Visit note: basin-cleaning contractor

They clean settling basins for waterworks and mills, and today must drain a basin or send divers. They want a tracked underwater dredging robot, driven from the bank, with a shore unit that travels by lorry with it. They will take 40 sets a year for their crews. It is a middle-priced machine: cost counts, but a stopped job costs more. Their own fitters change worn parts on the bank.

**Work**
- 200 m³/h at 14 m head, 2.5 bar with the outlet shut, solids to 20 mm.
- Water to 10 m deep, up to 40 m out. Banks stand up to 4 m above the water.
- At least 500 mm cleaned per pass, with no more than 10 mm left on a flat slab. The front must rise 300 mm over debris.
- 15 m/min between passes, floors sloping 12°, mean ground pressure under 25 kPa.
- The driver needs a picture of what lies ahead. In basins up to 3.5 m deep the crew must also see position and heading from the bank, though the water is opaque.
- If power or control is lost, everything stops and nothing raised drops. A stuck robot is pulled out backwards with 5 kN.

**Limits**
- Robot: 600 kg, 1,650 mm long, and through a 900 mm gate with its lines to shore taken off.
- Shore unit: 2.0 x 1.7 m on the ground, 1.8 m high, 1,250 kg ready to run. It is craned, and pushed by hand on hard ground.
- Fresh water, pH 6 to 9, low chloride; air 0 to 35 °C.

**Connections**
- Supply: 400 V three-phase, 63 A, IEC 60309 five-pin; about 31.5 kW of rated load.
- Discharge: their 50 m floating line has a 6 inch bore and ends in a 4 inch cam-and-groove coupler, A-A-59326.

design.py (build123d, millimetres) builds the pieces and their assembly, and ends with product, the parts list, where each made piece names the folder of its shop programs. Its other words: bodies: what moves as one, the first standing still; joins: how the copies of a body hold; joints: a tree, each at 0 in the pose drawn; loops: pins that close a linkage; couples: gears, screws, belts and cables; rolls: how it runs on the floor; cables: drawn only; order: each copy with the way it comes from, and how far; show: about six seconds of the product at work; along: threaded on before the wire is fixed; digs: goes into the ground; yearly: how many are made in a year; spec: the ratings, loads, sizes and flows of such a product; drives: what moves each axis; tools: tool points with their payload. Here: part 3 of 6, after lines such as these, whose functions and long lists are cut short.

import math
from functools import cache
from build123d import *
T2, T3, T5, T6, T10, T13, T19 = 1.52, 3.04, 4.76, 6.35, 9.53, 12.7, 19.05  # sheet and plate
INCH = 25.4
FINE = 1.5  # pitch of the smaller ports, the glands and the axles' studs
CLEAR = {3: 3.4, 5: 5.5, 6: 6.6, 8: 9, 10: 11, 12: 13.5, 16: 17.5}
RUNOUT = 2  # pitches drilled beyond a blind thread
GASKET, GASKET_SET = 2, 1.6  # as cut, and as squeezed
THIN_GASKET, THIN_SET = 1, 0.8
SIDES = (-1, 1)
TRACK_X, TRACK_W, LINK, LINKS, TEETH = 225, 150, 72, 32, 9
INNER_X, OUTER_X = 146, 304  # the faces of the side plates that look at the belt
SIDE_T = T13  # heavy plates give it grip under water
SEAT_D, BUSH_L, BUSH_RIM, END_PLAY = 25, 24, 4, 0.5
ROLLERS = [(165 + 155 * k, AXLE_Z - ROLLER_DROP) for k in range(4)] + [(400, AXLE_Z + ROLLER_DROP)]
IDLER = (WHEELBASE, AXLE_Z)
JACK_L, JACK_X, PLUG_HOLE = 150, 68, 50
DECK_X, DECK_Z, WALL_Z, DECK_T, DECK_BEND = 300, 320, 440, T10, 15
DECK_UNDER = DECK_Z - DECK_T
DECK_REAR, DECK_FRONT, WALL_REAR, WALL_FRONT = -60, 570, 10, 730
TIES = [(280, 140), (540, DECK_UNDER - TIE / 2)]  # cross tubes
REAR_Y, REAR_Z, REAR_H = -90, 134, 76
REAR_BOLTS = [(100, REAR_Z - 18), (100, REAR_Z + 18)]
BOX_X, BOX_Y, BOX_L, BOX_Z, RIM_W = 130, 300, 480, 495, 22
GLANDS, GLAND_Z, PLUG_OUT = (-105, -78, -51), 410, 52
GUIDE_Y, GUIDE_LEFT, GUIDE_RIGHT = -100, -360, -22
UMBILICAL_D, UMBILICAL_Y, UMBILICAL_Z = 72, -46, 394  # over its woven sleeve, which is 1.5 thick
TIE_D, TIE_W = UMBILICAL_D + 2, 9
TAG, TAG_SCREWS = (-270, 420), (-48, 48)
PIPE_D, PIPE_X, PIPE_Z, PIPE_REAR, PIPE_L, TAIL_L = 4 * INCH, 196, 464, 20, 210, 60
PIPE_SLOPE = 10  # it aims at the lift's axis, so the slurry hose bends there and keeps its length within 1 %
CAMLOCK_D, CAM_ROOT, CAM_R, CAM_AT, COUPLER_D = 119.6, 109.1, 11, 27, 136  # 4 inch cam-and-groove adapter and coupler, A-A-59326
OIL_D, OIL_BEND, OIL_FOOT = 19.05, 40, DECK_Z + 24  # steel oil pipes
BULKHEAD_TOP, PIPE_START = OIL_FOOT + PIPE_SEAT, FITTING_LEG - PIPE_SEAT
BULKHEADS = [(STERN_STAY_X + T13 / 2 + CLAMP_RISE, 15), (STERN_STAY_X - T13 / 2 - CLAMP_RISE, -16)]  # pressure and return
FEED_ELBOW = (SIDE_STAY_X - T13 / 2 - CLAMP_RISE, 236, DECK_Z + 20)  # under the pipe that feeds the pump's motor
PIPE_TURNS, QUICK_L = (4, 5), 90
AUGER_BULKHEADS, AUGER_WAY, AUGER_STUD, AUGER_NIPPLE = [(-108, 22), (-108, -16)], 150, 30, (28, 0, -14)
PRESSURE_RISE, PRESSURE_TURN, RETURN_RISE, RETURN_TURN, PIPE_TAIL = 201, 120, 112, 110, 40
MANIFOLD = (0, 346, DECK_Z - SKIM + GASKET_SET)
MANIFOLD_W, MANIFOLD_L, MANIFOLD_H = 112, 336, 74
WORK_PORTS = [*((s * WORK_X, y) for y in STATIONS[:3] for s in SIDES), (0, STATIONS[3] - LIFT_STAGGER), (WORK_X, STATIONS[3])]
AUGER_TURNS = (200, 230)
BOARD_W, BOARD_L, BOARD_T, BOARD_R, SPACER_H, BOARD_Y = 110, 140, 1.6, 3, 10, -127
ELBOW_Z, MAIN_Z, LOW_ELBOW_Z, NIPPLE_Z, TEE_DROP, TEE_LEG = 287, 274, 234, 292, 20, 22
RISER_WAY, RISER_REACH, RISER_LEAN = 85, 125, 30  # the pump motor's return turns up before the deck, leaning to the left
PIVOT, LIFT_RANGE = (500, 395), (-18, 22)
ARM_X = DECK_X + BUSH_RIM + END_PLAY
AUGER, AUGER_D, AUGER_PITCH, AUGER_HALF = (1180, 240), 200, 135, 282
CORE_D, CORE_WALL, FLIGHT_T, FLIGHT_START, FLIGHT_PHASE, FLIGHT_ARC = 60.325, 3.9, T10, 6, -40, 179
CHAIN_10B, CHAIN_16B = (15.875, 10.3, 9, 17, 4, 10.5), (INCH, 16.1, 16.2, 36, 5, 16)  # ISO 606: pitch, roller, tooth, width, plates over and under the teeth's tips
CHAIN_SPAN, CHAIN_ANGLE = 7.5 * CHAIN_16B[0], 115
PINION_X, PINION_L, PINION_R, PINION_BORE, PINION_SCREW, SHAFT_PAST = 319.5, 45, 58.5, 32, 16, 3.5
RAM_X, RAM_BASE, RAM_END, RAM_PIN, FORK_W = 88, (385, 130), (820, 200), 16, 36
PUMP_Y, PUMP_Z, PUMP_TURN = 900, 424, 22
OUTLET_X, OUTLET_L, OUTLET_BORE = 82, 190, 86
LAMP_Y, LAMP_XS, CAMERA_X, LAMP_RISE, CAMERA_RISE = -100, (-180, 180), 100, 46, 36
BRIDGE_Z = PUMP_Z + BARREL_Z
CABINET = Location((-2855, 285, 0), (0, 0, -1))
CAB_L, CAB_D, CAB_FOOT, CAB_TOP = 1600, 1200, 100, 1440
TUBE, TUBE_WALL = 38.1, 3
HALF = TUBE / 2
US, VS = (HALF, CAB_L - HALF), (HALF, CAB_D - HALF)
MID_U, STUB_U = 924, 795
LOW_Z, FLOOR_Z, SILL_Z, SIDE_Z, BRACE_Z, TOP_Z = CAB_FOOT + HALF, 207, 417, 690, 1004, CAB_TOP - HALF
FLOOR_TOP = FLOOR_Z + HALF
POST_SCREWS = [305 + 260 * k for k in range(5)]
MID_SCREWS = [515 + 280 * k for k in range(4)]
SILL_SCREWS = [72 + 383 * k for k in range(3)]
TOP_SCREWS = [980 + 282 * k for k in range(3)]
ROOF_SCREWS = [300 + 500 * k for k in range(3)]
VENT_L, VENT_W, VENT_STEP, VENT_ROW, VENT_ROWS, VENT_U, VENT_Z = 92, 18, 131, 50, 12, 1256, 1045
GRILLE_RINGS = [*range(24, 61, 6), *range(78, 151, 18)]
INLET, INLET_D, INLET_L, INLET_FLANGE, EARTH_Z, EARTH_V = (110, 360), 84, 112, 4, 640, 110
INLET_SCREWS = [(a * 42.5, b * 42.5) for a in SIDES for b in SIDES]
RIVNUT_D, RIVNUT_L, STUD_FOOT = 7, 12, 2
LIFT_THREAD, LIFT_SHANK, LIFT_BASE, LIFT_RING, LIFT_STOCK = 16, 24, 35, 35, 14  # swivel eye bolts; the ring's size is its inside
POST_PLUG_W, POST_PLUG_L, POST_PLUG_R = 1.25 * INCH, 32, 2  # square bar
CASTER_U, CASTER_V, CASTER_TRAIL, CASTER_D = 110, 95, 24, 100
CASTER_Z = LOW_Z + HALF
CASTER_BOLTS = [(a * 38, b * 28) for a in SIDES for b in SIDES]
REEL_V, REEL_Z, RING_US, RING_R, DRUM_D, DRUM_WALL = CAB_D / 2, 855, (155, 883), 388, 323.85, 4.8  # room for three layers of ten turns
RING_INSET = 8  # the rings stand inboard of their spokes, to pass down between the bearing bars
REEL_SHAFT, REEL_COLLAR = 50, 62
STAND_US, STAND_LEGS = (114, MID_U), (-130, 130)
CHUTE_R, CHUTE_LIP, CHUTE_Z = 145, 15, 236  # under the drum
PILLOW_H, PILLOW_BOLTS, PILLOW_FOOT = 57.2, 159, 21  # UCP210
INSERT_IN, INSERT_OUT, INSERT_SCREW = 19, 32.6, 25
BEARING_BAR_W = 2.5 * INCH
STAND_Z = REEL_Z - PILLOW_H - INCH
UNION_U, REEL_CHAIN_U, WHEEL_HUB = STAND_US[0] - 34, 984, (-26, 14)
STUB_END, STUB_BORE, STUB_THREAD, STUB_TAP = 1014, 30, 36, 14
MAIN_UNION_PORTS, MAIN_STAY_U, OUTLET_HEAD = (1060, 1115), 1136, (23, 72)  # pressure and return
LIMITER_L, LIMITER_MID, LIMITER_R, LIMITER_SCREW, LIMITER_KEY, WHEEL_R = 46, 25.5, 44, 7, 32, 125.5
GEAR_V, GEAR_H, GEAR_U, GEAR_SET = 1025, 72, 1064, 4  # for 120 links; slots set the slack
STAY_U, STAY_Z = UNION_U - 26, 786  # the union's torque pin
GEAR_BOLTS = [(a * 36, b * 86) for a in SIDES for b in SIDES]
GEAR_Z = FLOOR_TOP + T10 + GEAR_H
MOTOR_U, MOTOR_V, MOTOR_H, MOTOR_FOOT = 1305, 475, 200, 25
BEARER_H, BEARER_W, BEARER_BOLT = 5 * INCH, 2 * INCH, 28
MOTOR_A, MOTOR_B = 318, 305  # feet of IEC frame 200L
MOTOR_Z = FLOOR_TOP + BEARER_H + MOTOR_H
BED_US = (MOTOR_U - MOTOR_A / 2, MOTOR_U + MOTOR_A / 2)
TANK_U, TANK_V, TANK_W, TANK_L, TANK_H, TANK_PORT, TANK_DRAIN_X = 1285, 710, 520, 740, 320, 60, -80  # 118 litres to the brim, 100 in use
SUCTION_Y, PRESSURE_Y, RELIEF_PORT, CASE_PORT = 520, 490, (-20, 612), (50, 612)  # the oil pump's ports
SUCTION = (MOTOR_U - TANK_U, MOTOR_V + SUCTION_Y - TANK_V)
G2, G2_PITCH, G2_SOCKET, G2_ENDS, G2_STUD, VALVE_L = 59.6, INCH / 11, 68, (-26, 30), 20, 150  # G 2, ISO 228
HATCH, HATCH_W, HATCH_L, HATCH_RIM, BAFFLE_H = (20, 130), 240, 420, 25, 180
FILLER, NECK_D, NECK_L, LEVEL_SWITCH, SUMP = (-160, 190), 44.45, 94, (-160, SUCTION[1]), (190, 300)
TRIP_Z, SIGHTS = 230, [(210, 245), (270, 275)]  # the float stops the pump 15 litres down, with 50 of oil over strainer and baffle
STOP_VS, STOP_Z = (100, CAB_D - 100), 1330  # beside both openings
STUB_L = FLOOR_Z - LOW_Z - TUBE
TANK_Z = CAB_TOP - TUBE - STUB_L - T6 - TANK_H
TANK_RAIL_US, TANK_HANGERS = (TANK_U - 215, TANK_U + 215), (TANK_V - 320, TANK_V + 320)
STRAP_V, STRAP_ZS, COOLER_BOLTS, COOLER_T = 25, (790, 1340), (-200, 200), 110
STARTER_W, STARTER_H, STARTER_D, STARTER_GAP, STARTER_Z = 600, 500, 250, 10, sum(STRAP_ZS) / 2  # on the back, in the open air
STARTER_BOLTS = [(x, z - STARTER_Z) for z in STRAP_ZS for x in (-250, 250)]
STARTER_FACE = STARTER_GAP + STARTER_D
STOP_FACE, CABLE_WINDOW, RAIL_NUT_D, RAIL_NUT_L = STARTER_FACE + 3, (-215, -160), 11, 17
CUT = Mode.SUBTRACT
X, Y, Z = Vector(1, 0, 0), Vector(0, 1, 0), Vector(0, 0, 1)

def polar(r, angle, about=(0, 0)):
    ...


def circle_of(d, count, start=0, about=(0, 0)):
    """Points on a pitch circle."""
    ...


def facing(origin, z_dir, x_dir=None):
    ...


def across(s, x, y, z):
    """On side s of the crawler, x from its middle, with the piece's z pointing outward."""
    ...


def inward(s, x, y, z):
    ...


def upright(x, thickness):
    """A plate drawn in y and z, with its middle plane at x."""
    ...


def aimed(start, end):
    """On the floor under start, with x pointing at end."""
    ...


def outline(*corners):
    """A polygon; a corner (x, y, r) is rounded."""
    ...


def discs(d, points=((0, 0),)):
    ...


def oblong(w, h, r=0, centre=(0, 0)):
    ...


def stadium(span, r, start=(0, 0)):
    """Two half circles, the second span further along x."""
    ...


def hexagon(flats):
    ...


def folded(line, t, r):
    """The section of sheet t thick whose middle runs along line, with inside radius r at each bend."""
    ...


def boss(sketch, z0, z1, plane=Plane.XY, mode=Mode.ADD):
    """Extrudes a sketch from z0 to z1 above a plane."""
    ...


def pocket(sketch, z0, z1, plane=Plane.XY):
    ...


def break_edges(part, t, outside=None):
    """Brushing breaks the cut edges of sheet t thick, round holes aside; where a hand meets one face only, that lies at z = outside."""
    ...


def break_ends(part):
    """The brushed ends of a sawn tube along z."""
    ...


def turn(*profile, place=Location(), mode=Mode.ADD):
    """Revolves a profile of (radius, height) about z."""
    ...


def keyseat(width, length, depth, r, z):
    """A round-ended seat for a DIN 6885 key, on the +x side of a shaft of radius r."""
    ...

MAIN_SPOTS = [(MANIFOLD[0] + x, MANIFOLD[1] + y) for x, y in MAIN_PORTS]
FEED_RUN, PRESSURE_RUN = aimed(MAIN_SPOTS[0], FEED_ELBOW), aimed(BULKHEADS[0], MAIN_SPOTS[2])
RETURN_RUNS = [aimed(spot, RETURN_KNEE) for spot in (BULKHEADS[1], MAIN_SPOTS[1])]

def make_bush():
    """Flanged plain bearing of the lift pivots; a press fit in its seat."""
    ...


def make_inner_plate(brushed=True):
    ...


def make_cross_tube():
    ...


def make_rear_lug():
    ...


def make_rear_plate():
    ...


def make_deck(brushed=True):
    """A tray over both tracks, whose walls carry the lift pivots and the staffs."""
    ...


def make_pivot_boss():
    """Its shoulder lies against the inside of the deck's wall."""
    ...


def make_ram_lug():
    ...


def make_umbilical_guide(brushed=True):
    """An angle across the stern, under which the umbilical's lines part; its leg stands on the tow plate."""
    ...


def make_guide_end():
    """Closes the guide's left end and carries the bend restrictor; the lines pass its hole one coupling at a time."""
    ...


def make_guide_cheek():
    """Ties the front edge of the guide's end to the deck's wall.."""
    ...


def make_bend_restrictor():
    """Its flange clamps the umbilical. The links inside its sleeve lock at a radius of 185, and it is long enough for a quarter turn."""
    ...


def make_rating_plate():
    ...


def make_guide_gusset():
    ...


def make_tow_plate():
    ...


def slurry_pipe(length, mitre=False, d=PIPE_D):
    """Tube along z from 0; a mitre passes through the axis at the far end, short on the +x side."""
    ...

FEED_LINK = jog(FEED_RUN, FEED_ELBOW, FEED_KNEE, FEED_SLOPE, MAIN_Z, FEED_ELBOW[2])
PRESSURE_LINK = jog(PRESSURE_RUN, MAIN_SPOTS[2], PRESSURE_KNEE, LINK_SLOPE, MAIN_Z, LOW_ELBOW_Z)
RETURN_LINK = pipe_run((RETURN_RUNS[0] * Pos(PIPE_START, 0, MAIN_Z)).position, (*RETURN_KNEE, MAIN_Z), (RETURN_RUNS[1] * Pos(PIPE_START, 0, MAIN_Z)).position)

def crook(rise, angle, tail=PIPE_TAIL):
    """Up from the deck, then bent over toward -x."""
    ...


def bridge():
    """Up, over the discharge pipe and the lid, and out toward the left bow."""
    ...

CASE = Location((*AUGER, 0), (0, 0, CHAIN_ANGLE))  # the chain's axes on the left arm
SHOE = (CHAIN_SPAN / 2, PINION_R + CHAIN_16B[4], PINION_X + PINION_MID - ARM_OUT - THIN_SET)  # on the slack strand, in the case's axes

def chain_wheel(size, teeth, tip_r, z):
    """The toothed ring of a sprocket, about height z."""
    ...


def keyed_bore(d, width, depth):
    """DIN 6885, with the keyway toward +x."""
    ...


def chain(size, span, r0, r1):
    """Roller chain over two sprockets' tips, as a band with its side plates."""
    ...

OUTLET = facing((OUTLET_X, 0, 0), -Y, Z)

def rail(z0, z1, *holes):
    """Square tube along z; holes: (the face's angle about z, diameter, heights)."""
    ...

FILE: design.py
@cache
def make_corner_post():
    with BuildPart() as part:
        add(rail(CAB_FOOT, CAB_TOP, (0, RIVNUT_D, POST_SCREWS), (90, RIVNUT_D, POST_SCREWS)))
        break_ends(part)
    return part.part


@cache
def make_mid_post():
    return rail(FLOOR_TOP, CAB_TOP - TUBE, (0, RIVNUT_D, MID_SCREWS))


@cache
def make_long_rail():
    return rail(TUBE, CAB_L - TUBE, (270, 5, [CAB_L / 4]))  # with a vent


@cache
def make_top_rail():
    return rail(TUBE, CAB_L - TUBE, (0, RIVNUT_D, TOP_SCREWS), (180, RIVNUT_D, TOP_SCREWS), (90, RIVNUT_D, ROOF_SCREWS))


@cache
def make_sill_rail():
    return rail(TUBE, MID_U - HALF, (0, RIVNUT_D, SILL_SCREWS), (180, RIVNUT_D, SILL_SCREWS))


@cache
def make_cross_rail():
    return rail(TUBE, CAB_D - TUBE, (180, 5, [CAB_D / 4]))  # with a vent


@cache
def make_starter_rail():
    """Behind the back panel."""
    return rail(MID_U + HALF, CAB_L - TUBE, (0, RAIL_NUT_D, [VENT_U + x for x, _ in STARTER_BOLTS[:2]]))


@cache
def make_hose_chute(brushed=True):
    """A half round under the whole drum: the umbilical slides round it, and leaves under the back rail, square to the drum.."""
    r = CHUTE_R + T5
    with BuildPart() as part:
        with BuildSketch():
            Circle(r)
            Circle(CHUTE_R, mode=CUT)
            add(oblong(2 * r, r, 0, (0, r / 2)), mode=CUT)
            add([oblong(T5, CHUTE_LIP, 0, (s * (r - T5 / 2), CHUTE_LIP / 2)) for s in SIDES])
        extrude(amount=STAND_US[1] - STAND_US[0] - TUBE)
        if brushed:
            break_edges(part, T5)
    return part.part


@cache
def make_frame_stub():
    """Spaces the floor rails, and hangs the tank."""
    return rail(0, STUB_L, (0, 4, [STUB_L / 2]))


@cache
def make_stand_leg():
    return rail(FLOOR_TOP, STAND_Z, (0, 4, [SILL_Z]))


@cache
def make_stand_strut():
    """Takes the chain's pull from the right stand to the rear mid post.."""
    ends = (REEL_V + STAND_LEGS[1] + HALF, CAB_D - TUBE)
    return rail(*ends, (180, 4, [sum(ends) / 2]))  # with a vent


@cache
def make_post_plug():
    """Takes a lifting eye's whole thread. Its bevel is welded full to the post all round and ground flush."""
    half = POST_PLUG_W / 2
    with BuildPart() as part:
        boss(oblong(POST_PLUG_W, POST_PLUG_W, POST_PLUG_R) - discs(LIFT_THREAD), -POST_PLUG_L, 0)
        for angle in range(0, 360, 90):
            pocket(outline((half - TUBE_WALL, 0), (half, -TUBE_WALL), (half, 0)), -half, half, Plane.XZ.rotated((0, 0, angle)))
    return part.part


@cache
def make_caster_plate():
    with BuildPart() as part:
        boss(outline((TUBE, 10), (176, 10), (176, 150, 20), (10, 150), (10, TUBE), (TUBE, TUBE)), -T10 / 2, T10 / 2)
        pocket(discs(8, [(CASTER_U + u, CASTER_V + v) for u, v in CASTER_BOLTS]), -T10 / 2, T10 / 2)
    return part.part


@cache
def make_caster_fork():
    """Top plate at z = 0, swivel ring and fork."""
    drop = CASTER_Z - CASTER_D / 2
    with BuildPart() as part:
        boss(oblong(100, 80, 8) - discs(CLEAR[8], CASTER_BOLTS), -4, 0)
        boss(discs(64), -24, -4)
        boss(outline((-24, -24), (CASTER_TRAIL - 12, -drop - 14, 8), (CASTER_TRAIL + 16, -drop - 14, 8), (26, -24)), -21, 21, Plane.XZ)
        pocket(oblong(120, 35), -CASTER_Z, -30)
        boss(discs(12, [(CASTER_TRAIL, -drop)]), -26, 26, Plane.XZ)
    return part.part


@cache
def make_caster_wheel():
    r = CASTER_D / 2
    flank = [(6.05, 17.3), (14, 17.3), (16, 8), (34, 8), (36, 16), (r, 16, 6)]
    with BuildPart() as part:
        turn(*flank, *[(p[0], -p[1], *p[2:]) for p in flank[::-1]])
    return part.part


@cache
def make_bearing_bar():
    with BuildPart() as part:
        boss(oblong(INCH, BEARING_BAR_W), -160, 160)
        pocket(discs(16, [(0, s * PILLOW_BOLTS / 2) for s in SIDES]), -INCH / 2, INCH / 2, Plane.YZ)
    return part.part


@cache
def make_motor_bearer():
    """Channel, with the motor's bolts in its +x flange."""
    with BuildPart() as part:
        boss(oblong(BEARER_H, BEARER_W, 0, (0, BEARER_W / 2)) - oblong(BEARER_H - 2 * T6, BEARER_W, 0, (0, BEARER_W / 2 + T6)), -210, 210)
        pocket(discs(CLEAR[16], [(BEARER_BOLT, s * MOTOR_B / 2) for s in SIDES]), BEARER_H / 2 - T6, BEARER_H / 2, Plane.YZ)
    return part.part


@cache
def make_gear_plate():
    with BuildPart() as part:
        boss(oblong(BED_US[0] - MID_U + 16, 220, 8, ((BED_US[0] + MID_U) / 2 - GEAR_U, 0)), 0, T10)
        with BuildSketch(), Locations(*GEAR_BOLTS):
            SlotCenterToCenter(2 * GEAR_SET, CLEAR[8], rotation=90)
        extrude(amount=T10, mode=CUT)
    return part.part


STAY_ROOT = STAND_US[0] - BEARING_BAR_W / 2


@cache
def make_union_stay():
    """A fork that keeps a rotary union from turning: one on the bearing bar, one under the tank."""
    with BuildPart() as part:
        boss(outline((STAY_U - 14, -25, 6), (STAY_ROOT, -25), (STAY_ROOT, 25), (STAY_U - 14, 25, 6)) - stadium(20, 6.5, (STAY_U - 19, 0)), 0, T6)
    return part.part


@cache
def make_cooler_strap():
    with BuildPart() as part:
        boss(oblong(T6, TUBE), MID_U + HALF, CAB_L - TUBE)
        pocket(discs(CLEAR[8], [(0, VENT_U + u) for u in COOLER_BOLTS]), -T6, T6, Plane.YZ)
    return part.part


def vents(columns, middle, rows=VENT_ROWS, z=VENT_Z):
    with BuildSketch() as sketch, Locations((middle, z)), GridLocations(VENT_STEP, VENT_ROW, columns, rows):
        SlotOverall(VENT_L, VENT_W)
    return sketch.sketch


def grille():
    """Rings of narrow slots in eight sectors, before the motor's fan."""
    with BuildSketch() as sketch:
        for r in GRILLE_RINGS:
            gap = math.degrees(8 / r)
            with BuildLine(mode=Mode.PRIVATE):
                arc = CenterArc((0, 0), r, gap, 45 - 2 * gap)
            with Locations((MOTOR_U, MOTOR_Z)), PolarLocations(0, 8, 12):
                SlotArc(arc, 1.6)
    return sketch.sketch


FACE_SCREWS = [(US[0], POST_SCREWS[0]), *((u, SILL_Z) for u in SILL_SCREWS), *((MID_U, z) for z in MID_SCREWS), *((u, TOP_Z) for u in TOP_SCREWS), *((US[1], z) for z in POST_SCREWS)]
END_SCREWS = [(v, z) for v in VS for z in POST_SCREWS]
ROOF_HOLES = [(u, v) for v in VS for u in ROOF_SCREWS]
CORNERS = [(US[0], VS[0]), (US[1], VS[0]), (US[1], VS[1]), (US[0], VS[1])]
PANEL_FOOT = FLOOR_Z - HALF


def long_panel(brushed, outside, *openings):
    """Open before the reel."""
    with BuildPart() as part:
        with BuildSketch():
            add(outline((0, PANEL_FOOT, 2), (CAB_L, PANEL_FOOT, 2), (CAB_L, CAB_TOP, 2), (MID_U - HALF, CAB_TOP, 2), (MID_U - HALF, SILL_Z + HALF, 2), (0, SILL_Z + HALF, 2)))
            add([*openings, grille(), discs(CLEAR[5] + 1, FACE_SCREWS)], mode=CUT)
        extrude(amount=T2)
        if brushed:
            break_edges(part, T2, outside)
    return part.part


@cache
def make_face_panel(brushed=True):
    return long_panel(brushed, T2, vents(4, VENT_U))


@cache
def make_back_panel(brushed=True):
    """It screens the starter box from the tank's heat."""
    x, z = CABLE_WINDOW
    return long_panel(brushed, 0, oblong(140, 150, 10, (VENT_U - x, STARTER_Z + z)), discs(CLEAR[8] + 1, [(VENT_U - x, STARTER_Z + z) for x, z in STARTER_BOLTS]))


def end_panel():
    return oblong(CAB_D, CAB_TOP - PANEL_FOOT, 2, (CAB_D / 2, (CAB_TOP + PANEL_FOOT) / 2)) - discs(CLEAR[5] + 1, END_SCREWS)


@cache
def make_left_panel(brushed=True):
    with BuildPart() as part:
        boss(end_panel() - vents(7, CAB_D / 2) - discs(22.5, [(v, STOP_Z) for v in STOP_VS]), 0, T2)
        if brushed:
            break_edges(part, T2)
    return part.part


@cache
def make_right_panel(brushed=True):
    """With a window for the tank's sight glasses."""
    y, z = (sum(pair) / 2 for pair in zip(*SIGHTS))
    with BuildPart() as part:
        boss(end_panel() - vents(7, CAB_D / 2, z=MOTOR_Z + 3 * VENT_ROW) - oblong(120, 90, 10, (TANK_V + y, TANK_Z + z))
             - Pos(INLET) * (discs(INLET_D + 2) + discs(CLEAR[5], INLET_SCREWS)) - discs(CLEAR[6], [(EARTH_V, EARTH_Z)]), 0, T2)
        if brushed:
            break_edges(part, T2, T2)
    return part.part


@cache
def make_roof(brushed=True):
    """It lifts off past the eyes."""
    notches = [oblong(108, 80, 4, (u, v)) for u in (0, CAB_L) for v in (0, CAB_D)]
    with BuildPart() as part:
        boss(oblong(CAB_L, CAB_D, 0, (CAB_L / 2, CAB_D / 2)) - notches - discs(CLEAR[5] + 1, ROOF_HOLES) - discs(NECK_D + 8, [(TANK_U + FILLER[0], TANK_V + FILLER[1])]), 0, T2)
        if brushed:
            break_edges(part, T2)
    return part.part


SPARE_END, SPARE_BEND, SPARE_V, SPARE_LEG = 225, 1290, 200, 100  # the extension pipe that lies on the roof
SPARE_Z = CAB_TOP + T2 + COUPLER_D / 2


@cache
def make_extension_pipe():
    return slurry_pipe(SPARE_BEND - SPARE_END, mitre=True)


@cache
def make_extension_leg():
    return slurry_pipe(SPARE_LEG, mitre=True)


@cache
def make_wear_ring():
    """Keeps the bend off the ground."""
    with BuildPart() as part:
        boss(discs(COUPLER_D) - discs(PIPE_D + 0.4), 0, T6)
    return part.part


# ================================================================ reel: drawn about its axis, with z as u
@cache
def make_reel_ring():
    with BuildPart() as part:
        revolve(Plane.XZ * (discs(INCH, [(RING_R, 0)]) - discs(INCH - 4, [(RING_R, 0)])), Axis.Z)
    return part.part


@cache
def make_reel_star(brushed=True):
    """The drum's end with six spokes."""
    with BuildPart() as part:
        with BuildSketch():
            Circle(DRUM_D / 2 + 14)
            with PolarLocations(RING_R / 2, 6, 10):
                Rectangle(RING_R, 46)
            Circle(RING_R - math.sqrt((INCH / 2) ** 2 - (RING_INSET - T6 / 2) ** 2), mode=Mode.INTERSECT)
            Circle(REEL_COLLAR / 2 + 0.1, mode=CUT)
        extrude(amount=T6 / 2, both=True)
        if brushed:
            break_edges(part, T6)
    return part.part


DRUM_ENDS = (RING_US[0] + T6 / 2, RING_US[1] - T6 / 2)
HOSE_HOLE, HOSE_HOLE_US = 150, (RING_US[0] + 95, RING_US[1] - 95)
ANCHOR_D, ANCHOR_U = 14, HOSE_HOLE_US[0] + HOSE_HOLE / 2 + 22


@cache
def make_drum():
    """The lines slant out of the first hole, and the strain rope is shackled beside it."""
    with BuildPart() as part:
        boss(discs(DRUM_D) - discs(DRUM_D - 2 * DRUM_WALL), *DRUM_ENDS)
        pocket(discs(HOSE_HOLE, [(0, u) for u in HOSE_HOLE_US]) + discs(ANCHOR_D, [(0, ANCHOR_U)]), 0, DRUM_D, Plane.YZ)
    return part.part


@cache
def make_union_stub():
    """Hollow: the drain line and the cable pass from the small rotary union into the drum."""
    r, collar, shoulder, end = REEL_SHAFT / 2 - 0.01, REEL_COLLAR / 2, STAND_US[0] + INSERT_IN, RING_US[0] + 12
    with BuildPart() as part:
        turn((18, UNION_U), (r - 1, UNION_U), (r, UNION_U + 1), (r, shoulder), (collar, shoulder), (collar, end - 1), (collar - 1, end), (17.25, end), (17.25, UNION_U + 20), (18, UNION_U + 20))
    return part.part


WHEEL_KEY_U, WHEEL_KEY_L = REEL_CHAIN_U + sum(WHEEL_HUB) / 2, 40


STUB_START = RING_US[1] - 12


@cache
def make_wheel_stub():
    """Hollow: pressure oil runs in the main union's pipe, and the return round it.."""
    r, collar, shoulder, start, end = REEL_SHAFT / 2 - 0.01, REEL_COLLAR / 2, STAND_US[1] - INSERT_IN, STUB_START, STUB_END
    thread, core, bore, floor = STUB_THREAD / 2, (STUB_THREAD - FINE) / 2, STUB_BORE / 2, STUB_TAP + RUNOUT * FINE
    port = [(bore, floor), (core, floor), (core, STUB_TAP), (thread, STUB_TAP), (thread, 0)]
    with BuildPart() as part:
        turn(*[(x, start + z) for x, z in port], (collar - 1, start), (collar, start + 1), (collar, shoulder), (r, shoulder), (r, end - 1), (r - 1, end), *[(x, end - z) for x, z in port[::-1]])
        keyseat(14, WHEEL_KEY_L, 5.5, REEL_SHAFT / 2, WHEEL_KEY_U)
    return part.part


@cache
def make_coil():
    """The umbilical as it lies on the drum, ten turns wide and about half paid out."""
    tops = (234, 260, 278, 300, 280, 312, 284, 278, 270, 284)
    step = (DRUM_ENDS[1] - DRUM_ENDS[0] - 2) / len(tops)
    with BuildPart() as part:
        with BuildSketch(Plane.XZ):
            for k, top in enumerate(tops):
                z = DRUM_ENDS[0] + 1 + step * k
                add(outline((DRUM_D / 2, z), (top, z, step / 2 - 2), (top, z + step, step / 2 - 2), (DRUM_D / 2, z + step)))
        revolve(axis=Axis.Z)
    return part.part


@cache
def make_pillow_block():
    """UCP210 with the insert's outer ring; its foot is toward -y."""
    with BuildPart() as part:
        boss(discs(112) + outline((-66, -PILLOW_H), (66, -PILLOW_H), (54, 0), (-54, 0)), -18, 18)
        boss(oblong(206, PILLOW_FOOT, 0, (0, PILLOW_FOOT / 2 - PILLOW_H)), -30, 30)
        pocket(discs(63.1), -30, 30)
        pocket(discs(76.1), -8.05, 8.05)
        pocket(discs(CLEAR[16], [(s * PILLOW_BOLTS / 2, 0) for s in SIDES]), PILLOW_H - PILLOW_FOOT, PILLOW_H, Plane.XZ)
    return part.part


@cache
def make_pillow_insert():
    """Inner ring and balls; the long side, toward +z, has two set screws."""
    with BuildPart() as part:
        boss(discs(63), -INSERT_IN, INSERT_OUT)
        boss(discs(76), -8, 8)
        pocket(discs(REEL_SHAFT), -INSERT_IN, INSERT_OUT)
        for place in INSERT_SCREWS:
            pocket(discs(8), -10, 0, Plane(place))
    return part.part


INSERT_SCREWS = [Rot(0, 0, angle) * facing((REEL_SHAFT / 2 + 7.99, 0, INSERT_SCREW), X, Z) for angle in (30, 150)]


@cache
def make_union_body():
    with BuildPart() as part:
        turn((0, -74), (40, -74), (44, -70), (44, -8), (25.05, -8), (25.05, -50), (30.05, -50), (30.05, -62), (0, -62), place=Pos(0, 0, UNION_U))
        boss(discs(26, [(0, STAY_U)]), -60, -38, Plane.YZ)
        boss(discs(12, [(0, STAY_U)]), 40, REEL_Z - STAY_Z + 3, Plane.XZ)  # torque pin
    return part.part


@cache
def make_union_rotor():
    with BuildPart() as part:
        turn((0, -61.9), (30, -61.9), (30, -50.1), (25, -50.1), (25, 0), (18, 0), (18, 16), (0, 16), place=Pos(0, 0, UNION_U))
    return part.part


@cache
def make_main_union_body():
    """Pressure comes in toward +x, the return leaves toward -x; the torque arm stands up."""
    start, end, arm = STUB_END + 16, MAIN_STAY_U + 30, TANK_Z - REEL_Z - STAY_ROOT + STAY_U
    with BuildPart() as part:
        turn((25.05, start), (55, start), (55, end - 4), (51, end), (0, end), (0, end - 12), (32.05, end - 12), (32.05, end - 26), (25.05, end - 26))
        boss(discs(36, [(0, MAIN_UNION_PORTS[0])]), 45, 80, Plane.YZ)
        boss(discs(41, [(0, MAIN_UNION_PORTS[1])]), -80, -45, Plane.YZ)
        boss(oblong(30, arm - 36, 4, (0, arm / 2 + 30)), end - 18, end - 8)
        boss(discs(12, [(0, arm)]), MAIN_STAY_U - 8, end - 18)
    return part.part


@cache
def make_main_union_rotor():
    """Screws into the stub; its pipe, 17 inside, runs through to the outlet head."""
    end = MAIN_STAY_U + 30
    with BuildPart() as part:
        turn((8.5, STUB_START - 10), (10.5, STUB_START - 10), (10.5, STUB_END), (STUB_BORE / 2, STUB_END), (STUB_BORE / 2, STUB_END - 12), (STUB_THREAD / 2, STUB_END - 12), (STUB_THREAD / 2, STUB_END),
             (25, STUB_END), (25, end - 25.9), (32, end - 25.9), (32, end - 12.1), (8.5, end - 12.1))
        boss(hexagon(50) - discs(17), STUB_END, STUB_END + 12)
    return part.part


@cache
def make_outlet_head():
    """Screws into the stub's inner end, seals on the union's pipe, and parts the two ways; z = 0 is the stub's face."""
    y, length = OUTLET_HEAD
    with BuildPart() as part:
        boss(discs(STUB_THREAD), 0, 12)
        boss(oblong(50, 86, 12), 20 - length, 0)
        boss(discs(30, [(0, s * y) for s in SIDES]), -length, 20 - length)
        pocket(discs(STUB_BORE), -2, 12)
        pocket(discs(21.1), -12, 0)
    return part.part

@cache
def make_reel_pinion():
    """The toothed plate is gripped between friction rings, by disc springs and a nut."""
    with BuildPart() as part:
        boss(discs(48), 0, 14)
        boss(discs(65), 14, LIMITER_L - 8)
        boss(hexagon(46), LIMITER_L - 8, LIMITER_L)
        chain_wheel(CHAIN_10B, 16, LIMITER_R, LIMITER_MID)
        pocket(keyed_bore(SEAT_D, 8, 3.3), 0, LIMITER_L)
        pocket(discs(5, [(0, LIMITER_SCREW)]), -30, 0, Plane.YZ)
    return part.part


@cache
def make_chain_wheel():
    with BuildPart() as part:
        boss(discs(84), *WHEEL_HUB)
        chain_wheel(CHAIN_10B, 48, WHEEL_R, 0)
        pocket(keyed_bore(REEL_SHAFT, 14, 3.8), *WHEEL_HUB)
        pocket(discs(8, [(0, -15)]), -45, 0, Plane.YZ)
    return part.part


REEL_CHAIN_SPAN = math.dist((REEL_V, REEL_Z), (GEAR_V, GEAR_Z))


@cache
def make_reel_chain():
    return chain(CHAIN_10B, REEL_CHAIN_SPAN, WHEEL_R, LIMITER_R)


# The reel's chain runs in a guard of two like halves, drawn with x from wheel to pinion
GUARD_BACK, GUARD_FRONT, GUARD_EAR = MID_U + BEARING_BAR_W / 2 - REEL_CHAIN_U, 22, 24
GUARD_ENDS = (-140, REEL_CHAIN_SPAN + 60)
GUARD_SCREWS = [end + s * (GUARD_EAR - 9) for s, end in zip(SIDES, GUARD_ENDS)]
CHAIN_DROP = math.atan2(REEL_Z - GEAR_Z, GEAR_V - REEL_V)


def guard_corners():
    """The short slope at the pinion is level, and stands on the gear plate."""
    sole = [(REEL_CHAIN_SPAN + x, (GEAR_H - T2 / 2 - x * math.sin(CHAIN_DROP)) / math.cos(CHAIN_DROP)) for x in (40, GUARD_ENDS[1] - REEL_CHAIN_SPAN)]
    return [(GUARD_ENDS[0], 58), (-55, 146), *sole]


def guard_side(*notches):
    with BuildPart() as part:
        boss(outline((GUARD_ENDS[0], 0), *guard_corners(), (GUARD_ENDS[1], 0)) - [discs(d, [(x, 0)]) for d, x in notches], 0, T2)
    return part.part


@cache
def make_guard_back():
    return guard_side((92, 0))


@cache
def make_guard_front():
    return guard_side((60, 0), (72, REEL_CHAIN_SPAN))


@cache
def make_guard_rim():
    """A folded strip with an ear at each end."""
    (left, right), y, half = GUARD_ENDS, T2 / 2, (GUARD_FRONT - GUARD_BACK - T2) / 2
    with BuildPart() as part:
        boss(folded([(left - GUARD_EAR, y), (left, y), *guard_corners(), (right, y), (right + GUARD_EAR, y)], T2, 2), -half, half)
        pocket(discs(CLEAR[5], [(x, 0) for x in GUARD_SCREWS]), -T2, 0, Plane.XZ)
    return part.part


GEAR_PINION = REEL_CHAIN_U + LIMITER_MID - GEAR_U  # where the pinion's hub ends, from the gearbox's middle


@cache
def make_gearmotor():
    """Worm gearbox on feet, output along -x at the origin, brake motor upright."""
    with BuildPart() as part:
        boss(oblong(144, 2 * GEAR_H, 10) + oblong(70, 190, 10, (55, 30)), -50, 50, Plane.YZ)
        boss(oblong(100, 200, 6), -GEAR_H, 16 - GEAR_H)
        pocket(discs(8, GEAR_BOLTS), -GEAR_H, 14 - GEAR_H)
        turn((0, 125), (60, 125), (60, 137), (52, 140), (68, 155), (68, 330), (64, 334), (64, 395), (52, 405), (0, 405), place=Pos(12, 63))
        boss(oblong(40, 80, 6, (92, 63)), 190, 270)
        pocket(discs(25.1), -50, 30, Plane.YZ)
    return part.part


@cache
def make_gearmotor_shaft():
    """Along z, which points at the pinion."""
    with BuildPart() as part:
        boss(discs(24.98), -29.9, LIMITER_L - GEAR_PINION)
        keyseat(8, LIMITER_KEY, 4, SEAT_D / 2, LIMITER_L / 2 - GEAR_PINION)
    return part.part


# ================================================================ power unit
MOTOR_BOLTS = [(a * MOTOR_A / 2, b * MOTOR_B / 2) for a in SIDES for b in SIDES]
MOTOR_AXIS = facing((0, 0, 0), Y, X)


@cache
def make_main_motor():
    """IEC 200L on feet, fan toward -y; the origin is on its axis over the middle of the feet."""
    with BuildPart() as part:
        turn((0, -400), (150, -400), (185, -365), (185, -240), (160, -240), (160, 250), (200, 262), (200, 282), (0, 282), place=MOTOR_AXIS)
        with BuildSketch(Plane(MOTOR_AXIS).offset(-240)), PolarLocations(168, 24):
            Rectangle(30, 7)
        extrude(amount=470)
        for s in SIDES:
            boss(oblong(76, 380, 0, (s * 156, 0)), -MOTOR_H, MOTOR_FOOT - MOTOR_H)
            boss(oblong(24, 380, 0, (s * 118, 0)), -MOTOR_H, -90)
        boss(oblong(90, 170, 10, (200, 60)), -70, 70)
        pocket(discs(18.5, MOTOR_BOLTS), -MOTOR_H, MOTOR_FOOT - MOTOR_H)
    return part.part


@cache
def make_oil_pump():
    """Bell housing with its coupling, and the piston pump: suction, relief and case drain on top, pressure at the side."""
    with BuildPart() as part:
        turn((0, 282), (200, 282), (200, 298), (150, 305), (95, 425), (95, 445), (0, 445), place=MOTOR_AXIS)
        boss(oblong(150, 160, 30), 445, 640, Plane(MOTOR_AXIS))
        boss(discs(62, [(0, SUCTION_Y)]) + discs(36, [RELIEF_PORT]) + discs(22, [CASE_PORT]), 60, 105)
        boss(discs(34, [(PRESSURE_Y, 0)]), -100, -70, Plane.YZ)
    return part.part


@cache
def make_tank_shell():
    x = TANK_W / 2 - T3 / 2
    with BuildPart() as part:
        boss(folded([(-x, TANK_H), (-x, T3 / 2), (x, T3 / 2), (x, TANK_H)], T3, 4), -TANK_L / 2, TANK_L / 2, Plane.XZ)
        pocket(discs(G2_SOCKET + 0.4, [SUCTION]) + discs(18, [SUMP]), 0, T3)
        pocket(discs(18, SIGHTS), 0, TANK_W, Plane.YZ)
    return part.part


@cache
def make_tank_end():
    """The front one takes the cooler's return and the travel drives' drain, the rear one the pump's relief and case drain."""
    x = TANK_W / 2 - T3
    with BuildPart() as part:
        boss(outline((-x, T3, 4), (x, T3, 4), (x, TANK_H), (-x, TANK_H)) - discs(36, [(0, TANK_PORT)]) - discs(22, [(TANK_DRAIN_X, TANK_PORT)]), 0, T6)
    return part.part


@cache
def make_baffle():
    """The return flows over it to the suction; its cut corners let the floor drain."""
    x = TANK_W / 2 - T3
    with BuildPart() as part:
        boss(outline((30 - x, T3), (x - 30, T3), (x, T3 + 30), (x, BAFFLE_H), (-x, BAFFLE_H), (-x, T3 + 30)), -T3 / 2, T3 / 2)
    return part.part


@cache
def make_tank_boss():
    """For the drain plug and the sight glasses."""
    with BuildPart() as part:
        boss(discs(40) - discs(16), 0, T13)
    return part.part


HATCH_SCREWS = [(s * (HATCH_W + HATCH_RIM) / 2, (HATCH_L + HATCH_RIM) * (k / 3 - 0.5)) for s in SIDES for k in range(4)] + [(0, s * (HATCH_L + HATCH_RIM) / 2) for s in SIDES]


def hatch_outline():
    return oblong(HATCH_W + 2 * HATCH_RIM, HATCH_L + 2 * HATCH_RIM, 12) - discs(CLEAR[6], HATCH_SCREWS)


@cache
def make_tank_top():
    with BuildPart() as part:
        boss(oblong(TANK_W + 16, TANK_L + 16, 6) - discs(34, [FILLER]) - discs(20, [LEVEL_SWITCH]), 0, T6)
        pocket(Pos(HATCH) * (oblong(HATCH_W, HATCH_L, 20) + discs(6, HATCH_SCREWS)), 0, T6)
    return part.part


@cache
def make_tank_cover():
    with BuildPart() as part:
        boss(hatch_outline(), 0, T5)
    return part.part


@cache
def make_tank_gasket():
    with BuildPart() as part:
        boss(hatch_outline() - oblong(HATCH_W, HATCH_L, 20), 0, GASKET)
    return part.part


@cache
def make_filler_neck():
    with BuildPart() as part:
        boss(discs(NECK_D) - discs(36 - FINE), 0, NECK_L)
        pocket(discs(36), NECK_L - 15, NECK_L)
    return part.part


@cache
def make_strainer():
    with BuildPart() as part:
        boss(discs(G2), -G2_STUD, 0)
        turn((0, 0), (35, 0), (35, 10), (49, 10), (49, 150), (0, 150))
        boss(hexagon(36), 150, 162)
        pocket(discs(50), -G2_STUD, 140)
    return part.part


@cache
def make_stop_valve():
    """Open, with its lever along the bore and its hose tail down."""
    with BuildPart() as part:
        turn((0, G2_STUD), (G2 / 2, G2_STUD), (G2 / 2, 0), (33, 0), (33, -20), (43, -30), (43, -80), (33, -90), (33, -105), (27, -105), (27, -VALVE_L), (0, -VALVE_L))
        boss(hexagon(70), -18, 0)
        boss(discs(20, [(0, -55)]), 40, 62, Plane.YZ)
        boss(oblong(22, 150, 6, (0, -115)), 62, 66, Plane.YZ)
        pocket(discs(48), -VALVE_L, G2_STUD)
    return part.part


@cache
def make_sight_glass():
    with BuildPart() as part:
        boss(discs(16), -9, 0)
        boss(hexagon(22), 0, 8)
    return part.part


@cache
def make_level_switch():
    """Hangs beside the strainer, with its float at the level that trips it and its thermostat in the tip."""
    trip = TRIP_Z - TANK_H - T6
    with BuildPart() as part:
        turn((0, trip - 50), (4, trip - 50), (4, trip - 15), (8.5, trip - 15), (8.5, trip + 15), (4, trip + 15), (4, -12), (10, -12), (10, 0), (0, 0))
        boss(hexagon(27), 0, 8)
        boss(oblong(28, 28, 3), 8, 38)
    return part.part


@cache
def make_breather():
    with BuildPart() as part:
        turn((0, -12), (18, -12), (18, 0), (24, 0), (24, 14), (38, 14), (38, 50, 8), (0, 50))
    return part.part


COOLER_HOLES = [(VENT_U + u, z) for z in STRAP_ZS for u in COOLER_BOLTS]
COOLER_PORTS = [(VENT_U - 225, z) for z in (STRAP_ZS[0] + 20, STRAP_ZS[1] - 120)]  # in and out


@cache
def make_cooler():
    """Core and fan, drawn in u and z; it lies toward -z from its straps."""
    middle, height = (VENT_U, sum(STRAP_ZS) / 2), STRAP_ZS[1] - STRAP_ZS[0] + TUBE
    with BuildPart() as part:
        boss(oblong(500, height, 6, middle), -COOLER_T, 0)
        turn((0, 0), (215, 0), (195, -70), (68, -70), (68, -135), (0, -135), place=Pos(*middle, -COOLER_T))
        boss(discs(36, COOLER_PORTS), -COOLER_T - 20, -COOLER_T)
        boss(oblong(40, 50, 4, (VENT_U + 74, middle[1])), -COOLER_T - 130, -COOLER_T - 90)
        pocket(discs(8, COOLER_HOLES), -14, 0)
    return part.part


GLAND_L = 22
OUTLETS = {  # the glands in the starter box's back: place in the panel's window, and cable
    "mains": ((-32, -42), 25), "motor": ((32, -42), 25), "earth": ((-42, 10), 7), "fan": ((0, 10), 9), "reel": ((42, 10), 12),
    "level": ((-42, 50), 6), "stops": ((0, 50), 6), "crawler": ((42, 50), 14),
}


@cache
def make_starter_box():
    """Wall cabinet on four lugs, which stand on z = 0. The door has isolator, screen, stop button and two locks; a filter fan blows up through it."""
    door, side, top = STARTER_FACE - 18, STARTER_W / 2, STARTER_H / 2
    with BuildPart() as part:
        boss(oblong(STARTER_W, STARTER_H, 4), STARTER_GAP, door)
        boss(oblong(STARTER_W - 8, STARTER_H - 8, 4), door, STARTER_FACE)
        for x, y in STARTER_BOLTS:
            boss(oblong(30, 70, 6, (x, math.copysign(top + 5, y))) - discs(CLEAR[8], [(x, y)]), 0, STARTER_GAP)
        boss(oblong(64, 64, 6, (-180, 140)) + oblong(120, 80, 3, (0, 140)) + discs(28, [(side - 36, s * 170) for s in SIDES]), STARTER_FACE, STARTER_FACE + 6)
        boss(oblong(14, 56, 4, (-180, 140)), STARTER_FACE + 6, STARTER_FACE + 28)
        boss(discs(60, [STOP_BUTTON]), STARTER_FACE, STOP_FACE)
        pocket(discs(22, [STOP_BUTTON]), STOP_FACE - 20, STOP_FACE)
        for s in SIDES:  # fan and outlet filter
            boss(oblong(148, 148, 6), 0, 8, Plane((s * side, s * 140, STARTER_GAP + 115), Y, X * s))
        boss(discs(10), 0, 90, Plane((0, top, door - 40), X, Y))  # aerial
        for spot, d in OUTLETS.values():
            back = Plane(Vector(*CABLE_WINDOW, STARTER_GAP) + Vector(*spot), X, -Z)
            boss(hexagon(1.5 * d + 6), 0, 6, back)
            boss(discs(1.5 * d + 4), 6, GLAND_L, back)
    return part.part


STOP_BUTTON = (160, 140)


@cache
def make_stop_button():
    with BuildPart() as part:
        turn((0, -16), (11, -16), (11, 0), (15, 0), (15, 12), (9, 12), (9, 20), (20, 20), (20, 32, 8), (0, 32))
    return part.part


@cache
def make_contact_block():
    """Behind the panel; the button screws into it."""
    with BuildPart() as part:
        boss(oblong(40, 40, 4), -44, 0)
        pocket(discs(22), -18, 0)
    return part.part


@cache
def make_handset():
    """Screen, two joysticks and a stop button."""
    with BuildPart() as part:
        boss(oblong(320, 190, 24), 0, 52)
        fillet(part.edges().group_by(Axis.Z)[-1], 8)
        pocket(oblong(156, 90, 3, (0, 30)), 49, 52)
        for s in SIDES:
            turn((0, 52), (22, 52), (8, 68), (8, 78), (12, 80), (12, 96, 6), (0, 96), place=Pos(s * 116, -30))
        turn((0, 52), (10, 52), (10, 62), (16, 62), (16, 72, 6), (0, 72), place=Pos(0, -55))
    return part.part


@cache
def make_mains_inlet():
    """Recessed IEC 60309 inlet, 63 A, with five pins."""
    r = INLET_D / 2
    with BuildPart() as part:
        boss(oblong(107, 107, 8) - discs(CLEAR[5], INLET_SCREWS), 0, INLET_FLANGE)
        turn((0, -INLET_L), (20, -INLET_L), (20, -74), (r, -70), (r, 0), (0, 0))
        pocket(discs(71), -64, INLET_FLANGE)
        boss(discs(8, circle_of(36.5, 5, 90)), -64, -8)
        boss(discs(34, [(0, 18 - INLET_L)]), 6 - r, 0, Plane.XZ)
    return part.part


# ================================================================ standard parts
HEADS = {  # diameter or flats, height, socket
    "ISO4762": {3: (5.5, 3, 2.5), 5: (8.5, 5, 4), 6: (10, 6, 5), 8: (13, 8, 6), 10: (16, 10, 8), 12: (18, 12, 10), 16: (24, 16, 14)},
    "ISO7380": {5: (9.5, 2.75, 3), 6: (10.5, 3.3, 4), 8: (14, 4.4, 5), 10: (17.5, 5.5, 6)},
    "ISO4017": {10: (16, 6.4, 0), 12: (18, 7.5, 0)},
    "ISO4026": {5: (5, 0, 2.5), 8: (8, 0, 4)},
}
NUTS = {"ISO4032": {5: (8, 4.7), 6: (10, 5.2), 8: (13, 6.8), 10: (16, 8.4), 12: (18, 10.8), 16: (24, 14.8)}, "ISO7040": {6: (10, 7), 8: (13, 9.2)}}


@cache
def make_screw(standard, d, length):
    size, height, socket = HEADS[standard][d]
    with BuildPart() as part:
        turn((0, -length), (d / 2 - 0.5, -length), (d / 2, 0.5 - length), (d / 2, 0), (0, 0))
        if standard == "ISO4017":
            boss(hexagon(size), 0, height)
        elif standard == "ISO7380":
            turn((0, 0), (size / 2, 0), (size / 2, 0.3 * height), (0.32 * size, height), (0, height))
        elif height:
            turn((0, 0), (size / 2, 0), (size / 2, 0.9 * height), (0.45 * size, height), (0, height))
        if socket:
            pocket(hexagon(socket), height - 0.45 * d, height)
    return part.part


@cache
def make_nut(standard, d):
    flats, height = NUTS[standard][d]
    with BuildPart() as part:
        boss(hexagon(flats) - discs(d), 0, height)
    return part.part


@cache
def make_ring(bore, d, width):
    """Bearing rings, seals and spacers."""
    with BuildPart() as part:
        boss(discs(d) - discs(bore), 0, width)
    return part.part


@cache
def make_o_ring(bore, cord):
    with BuildPart() as part:
        Torus((bore + cord) / 2, cord / 2)
    return part.part


@cache
def make_weld_stud():
    with BuildPart() as part:
        turn((0, -STUD_FOOT), (5, -STUD_FOOT), (5, 0), (3, 0), (3, 10), (0, 10))
    return part.part


@cache
def make_key(width, height, length):
    with BuildPart() as part:
        boss(stadium(length - width, width / 2, ((width - length) / 2, 0)), 0, height)
    return part.part


@cache
def make_e_clip():
    with BuildPart() as part:
        boss(discs(23) - discs(12) - oblong(12, 10.3, 0, (8, 0)), 0, 1.3)
    return part.part


@cache
def make_eye_bolt(d, length):
    """DIN 580."""
    with BuildPart() as part:
        turn((0, -length), (d / 2, -length), (d / 2, 0), (1.1 * d, 0), (1.1 * d, 0.35 * d), (0.6 * d, 0.8 * d), (0, 0.8 * d))
        with Locations(facing((0, 0, 1.95 * d), Y, X)):
            Torus(1.5 * d, 0.42 * d)
    return part.part


@cache
def make_lifting_eye():
    """The ring turns on its captive socket screw into the sling's line. Both are drawn as one"""
    r, base = LIFT_THREAD / 2, LIFT_BASE / 2
    with BuildPart() as part:
        turn((0, -LIFT_SHANK), (r - 1, -LIFT_SHANK), (r, 1 - LIFT_SHANK), (r, 0), (base, 0), (base, 8), (12, 14), (11, 14), (11, 20), (0, 20))
        with Locations(facing((0, 0, 2 + LIFT_STOCK + LIFT_RING / 2), Y, X)):
            Torus((LIFT_RING + LIFT_STOCK) / 2, LIFT_STOCK / 2)
        pocket(hexagon(10), 12, 20)
    return part.part


# ================================================================ where things stand
FLIP = Rot(180, 0, 0)
WHEELS = [*ROLLERS, IDLER]
WHEEL_ENDS = [end(s, TRACK_X, *spot) for s in SIDES for spot in WHEELS for end in (inward, across)]
JACKS = [s * TRACK_X + k * JACK_X for s in SIDES for k in SIDES]
BOX, BLOCK = Pos(0, BOX_Y), Pos(*MANIFOLD)
BOX_HALVES = [BOX * Rot(0, 0, angle) for angle in (0, 180)]
WALL_HOLES = [place * facing((x, -BOX_L / 2, GLAND_Z), -Y, X) for place in BOX_HALVES for x in GLANDS]
THIN_DROP = (THIN_GASKET + THIN_SET) / 2
OUTFALL = facing((PIPE_X, PIPE_REAR, PIPE_Z), (0, *polar(1, 180 - PIPE_SLOPE)), X)
BULKHEAD_ELBOWS = [run * Pos(0, 0, DECK_UNDER) for run in (PRESSURE_RUN, RETURN_RUNS[0])]
AUGER_ELBOWS = [facing((*spot, DECK_Z), -Z, (*polar(1, AUGER_WAY), 0)) for spot in AUGER_BULKHEADS]
OIL_FEET = [*(Location((*spot, OIL_FOOT), (0, 0, angle)) for spot, angle in zip(BULKHEADS, PIPE_TURNS)), Pos(FEED_ELBOW) * Pos(0, 0, PIPE_START)]
PIPE_ENDS = [foot * facing(path @ 1, path % 1, Z.cross(path % 1)) for foot, path in zip(OIL_FEET, (crook(PRESSURE_RISE, PRESSURE_TURN), crook(RETURN_RISE, RETURN_TURN), bridge()))]
NUT_ENDS = [  # where a pipe ends under a union nut, with z into the pipe
    *(Location(foot.position, (0, 0, 30)) for foot in OIL_FEET),
    *(facing(path @ t, (path % t) * s, Z.cross(path % t)) for path in (FEED_LINK, RETURN_LINK, PRESSURE_LINK) for t, s in ((0, 1), (1, -1))), PIPE_ENDS[2] * FLIP,
]
DRAIN = facing((0, 0, DECK_Z), -Z, -X)
LIFT_TEES = [Pos(MANIFOLD[0] + x, MANIFOLD[1] + y, NIPPLE_Z) for x, y in WORK_PORTS[6:]]
BOOT = facing((GUIDE_LEFT, UMBILICAL_Y, UMBILICAL_Z), -X, Z)
FLOOR_TIES = [facing((x, y, TIE_D / 2), (*polar(1, angle), 0), Z) for x, y, angle in ((-3390, 1120, 222), (-2075, -555, 24), (-1585, -295, 25))]
BOARD = BLOCK * Location((0, BOARD_Y, MANIFOLD_H + SPACER_H), (0, 0, 90))
WORK_ELBOWS = [BLOCK * Location((*spot, 0), (0, 0, angle)) for spot, angle in zip(WORK_PORTS, AUGER_TURNS)]
MAIN_ELBOWS = [run * Pos(0, 0, MANIFOLD[2]) for run in (FEED_RUN, RETURN_RUNS[1], aimed(MAIN_SPOTS[2], BULKHEADS[0]), Location((*MAIN_SPOTS[3], 0), (0, 0, RISER_WAY)))]
RAM_WAY = (Vector(0, *RAM_END) - Vector(0, *RAM_BASE)).normalized()
CLEVISES = [inward(s, RAM_X - FORK_W / 2, *spot) for spot in (RAM_BASE, RAM_END) for s in SIDES]
AUGER_ENDS = [across(s, 0, *AUGER) for s in SIDES]
FLIGHT_RIBS = [Rot(0, 0, angle) * facing((0, y, z), Y * s, X) for angle, spots in (  # at the flights' starts, and at their ends
    (FLIGHT_PHASE, [(0, 0, -1), (-T6, 0, 1)]), (FLIGHT_PHASE + FLIGHT_ARC - 180, [(0, AUGER_HALF, 1), (T6, -AUGER_HALF, -1)])) for y, z, s in spots]
CHAIN_AXES = facing((-ARM_X, 0, 0), X, Y) * CASE
ORBITAL = CHAIN_AXES * Pos(CHAIN_SPAN, 0)
CASE_PLACE = CHAIN_AXES * facing((0, 0, -T13 - THIN_SET), -Z, X)
SHOE_PLACE = CASE_PLACE * Pos(*SHOE[:2], -THIN_SET)
PUMP = Location((0, PUMP_Y, PUMP_Z), (0, 0, PUMP_TURN))
HOSE_TAILS = [PUMP * OUTLET * Pos(0, 0, OUTLET_L), OUTFALL * FLIP * Location((0, 0, PIPE_L + TAIL_L), (0, 0, -90))]
BRIDGE = Pos(0, PUMP_Y, BRIDGE_Z)
PODS = [BRIDGE * Pos(x, LAMP_Y, T10) for x in (*LAMP_XS, CAMERA_X)]


def along_u(v, z):
    return CABINET * facing((0, v, z), X, Y)


def along_v(u, z):
    return CABINET * facing((u, 0, z), Y, Z)


REEL = along_u(REEL_V, REEL_Z)
INSERTS = [REEL * facing((0, 0, u), Z * s, X * s) for s, u in zip(SIDES, STAND_US)]
GEARBOX = CABINET * Pos(GEAR_U, GEAR_V, GEAR_Z)
GEAR_SHAFT = GEARBOX * facing((0, 0, 0), -X, Y)
REEL_CHAIN = CABINET * facing((REEL_CHAIN_U, REEL_V, REEL_Z), X, (0, GEAR_V - REEL_V, GEAR_Z - REEL_Z))
GUARD_MID = (GUARD_BACK + T2 + GUARD_FRONT) / 2


def guard_halves(z, thickness=0):
    """Lower and upper half: the same piece, turned over."""
    return [REEL_CHAIN * facing((0, 0, z + thickness), -Z, X), REEL_CHAIN * Pos(0, 0, z)]


PINIONS = [AUGER_ENDS[0] * Pos(0, 0, PINION_X), ORBITAL * facing((0, 0, ARM_X - PINION_X), -Z, X)]
REEL_PINION = GEAR_SHAFT * Pos(0, 0, -GEAR_PINION)
POWER = CABINET * Pos(MOTOR_U, MOTOR_V, MOTOR_Z)
TANK = CABINET * Pos(TANK_U, TANK_V, TANK_Z)
TANK_TOP = TANK * Pos(0, 0, TANK_H + T6)
TANK_BOSSES = [TANK * facing((*SUMP, 0), -Z, X), *(TANK * facing((TANK_W / 2, *spot), X, Y) for spot in SIGHTS)]
TANK_ELBOWS = [TANK * facing((0, s * TANK_L / 2, TANK_PORT), Y * -s, way) for s, way in zip(SIDES, (Z / 2 - X, -Z))]
DRAIN_ELBOWS = [TANK * facing((-s * TANK_DRAIN_X, s * TANK_L / 2, TANK_PORT), Y * -s, -Z) for s in SIDES]
COOLER = CABINET * facing((0, STRAP_V + T6 / 2, 0), -Y, X)
STARTER = CABINET * facing((VENT_U, CAB_D + T2, STARTER_Z), Y, -X)
STOPS = [STARTER * Pos(*STOP_BUTTON, STOP_FACE), *(CABINET * facing((-T2, v, STOP_Z), -X, Y) for v in STOP_VS)]
CASTERS = [CABINET * Pos(u, v, CASTER_Z) for u, v in ((CASTER_U, CASTER_V), (CAB_L - CASTER_U, CASTER_V), (CAB_L - CASTER_U, CAB_D - CASTER_V), (CASTER_U, CAB_D - CASTER_V))]
CASTER_WHEELS = [place * facing((CASTER_TRAIL, 0, CASTER_D / 2 - CASTER_Z), Y, X) for place in CASTERS]
CASTER_PLATES = [CABINET * facing((u, v, CASTER_Z + T10 / 2), up, way) for u, v, up, way in ((0, 0, Z, X), (CAB_L, 0, -Z, -X), (CAB_L, CAB_D, Z, -X), (0, CAB_D, -Z, X))]
LEFT_POSTS, RIGHT_POSTS = ("Corner post-1", "Corner post-4"), ("Corner post-2", "Corner post-3")
CROSS_RAILS = [  # u, z and what it runs between
    *((US[0], z, LEFT_POSTS) for z in (LOW_Z, FLOOR_Z, SIDE_Z, TOP_Z)),
    *((US[1], z, RIGHT_POSTS) for z in (LOW_Z, FLOOR_Z, BRACE_Z, TOP_Z)),
    *((u, FLOOR_Z, ("Long rail-3", "Long rail-4")) for u in (*STAND_US, *BED_US)),
    *((u, TOP_Z, ("Top rail-1", "Top rail-2")) for u in TANK_RAIL_US),
]
FACE_MEMBERS = [[LEFT_POSTS[k], *[f"Sill rail-{k + 1}"] * len(SILL_SCREWS), *[f"Mid post-{k + 1}"] * len(MID_SCREWS), *[f"Top rail-{k + 1}"] * len(TOP_SCREWS),
                 *[RIGHT_POSTS[k]] * len(POST_SCREWS)] for k in (0, 1)]
PANEL_FIXINGS = [  # where a screw's head bears, and the tube that has its rivet nut
    *((CABINET * facing((u, v, z), Y * s, X), member) for s, v, members in zip(SIDES, (-T2, CAB_D + T2), FACE_MEMBERS) for (u, z), member in zip(FACE_SCREWS, members)),
    *((CABINET * facing((u, v, z), X * s, Y), posts[VS.index(v)]) for s, u, posts in zip(SIDES, (-T2, CAB_L + T2), (LEFT_POSTS, RIGHT_POSTS)) for v, z in END_SCREWS),
    *((CABINET * Pos(u, v, CAB_TOP + T2), f"Top rail-{VS.index(v) + 1}") for u, v in ROOF_HOLES),
]
MAINS = CABINET * facing((CAB_L + T2, *INLET), X, Y)

EARTH_STUDS = [CABINET * facing((US[1], TUBE + STUD_FOOT, EARTH_Z), Y, Z), CABINET * facing((CAB_L, EARTH_V, EARTH_Z), -X, Z)]  # frame, and the panel that the mains passes
SPARE = CABINET * facing((SPARE_END, SPARE_V, SPARE_Z), X, -Y)
SPARE_MOUTH = CABINET * facing((SPARE_BEND, SPARE_V - SPARE_LEG, SPARE_Z), Y, -X)

if __name__ == "__main__":
    assembly = Compound(children=[
        # chassis
        Pos(0, 0, 0) * make_deck(),  # Deck-1
        *[upright(s * (INNER_X - SIDE_T / 2), SIDE_T) * make_inner_plate() for s in SIDES],  # Inner plate
        *[across(1, 0, *spot) * make_cross_tube() for spot in TIES],  # Cross tube
        *[upright(s * RAM_X, T13) * make_ram_lug() for s in SIDES],  # Ram lug
        *[facing((0, REAR_Y + T13 / 2, 0), Y * -s, X * s) * make_rear_lug() for s in SIDES],  # Rear lug
        facing((0, REAR_Y, 0), -Y, X) * make_rear_plate(),  # Rear plate-1
        *[facing((s * x, REAR_Y - T6, z), -Y, X) * make_screw("ISO4762", 10, 20) for s in SIDES for x, z in REAR_BOLTS],  # Rear bolt
        Pos(0, 0, DECK_UNDER - T13) * make_tow_plate(),  # Tow plate-1
        *[across(s, DECK_X, *PIVOT) * make_pivot_boss() for s in SIDES],  # Pivot boss
        *[across(s, DECK_X, *PIVOT) * make_bush() for s in SIDES],  # Bush
        Pos(0, 0, 0) * make_umbilical_guide(),  # Umbilical guide-1
        Location((GUIDE_RIGHT, GUIDE_Y - T5, DECK_UNDER), (0, 0, -15)) * facing((0, T5, 0), -Y, X) * make_guide_gusset(),  # Guide gusset-1
        facing((TAG[0], GUIDE_Y - T5, TAG[1]), -Y, X) * make_rating_plate(),  # Rating plate-1
        *[facing((TAG[0] + x, GUIDE_Y - T5 - T2, TAG[1]), -Y, X) * make_screw("ISO7380", 5, 8) for x in TAG_SCREWS],  # Plate screw
        upright(GUIDE_LEFT + T13 / 2, T13) * make_guide_end(),  # Guide end-1
        facing((0, WALL_REAR + T10, 0), -Y, X) * make_guide_cheek(),  # Guide cheek-1
        BOOT * make_bend_restrictor(),  # Bend restrictor-1
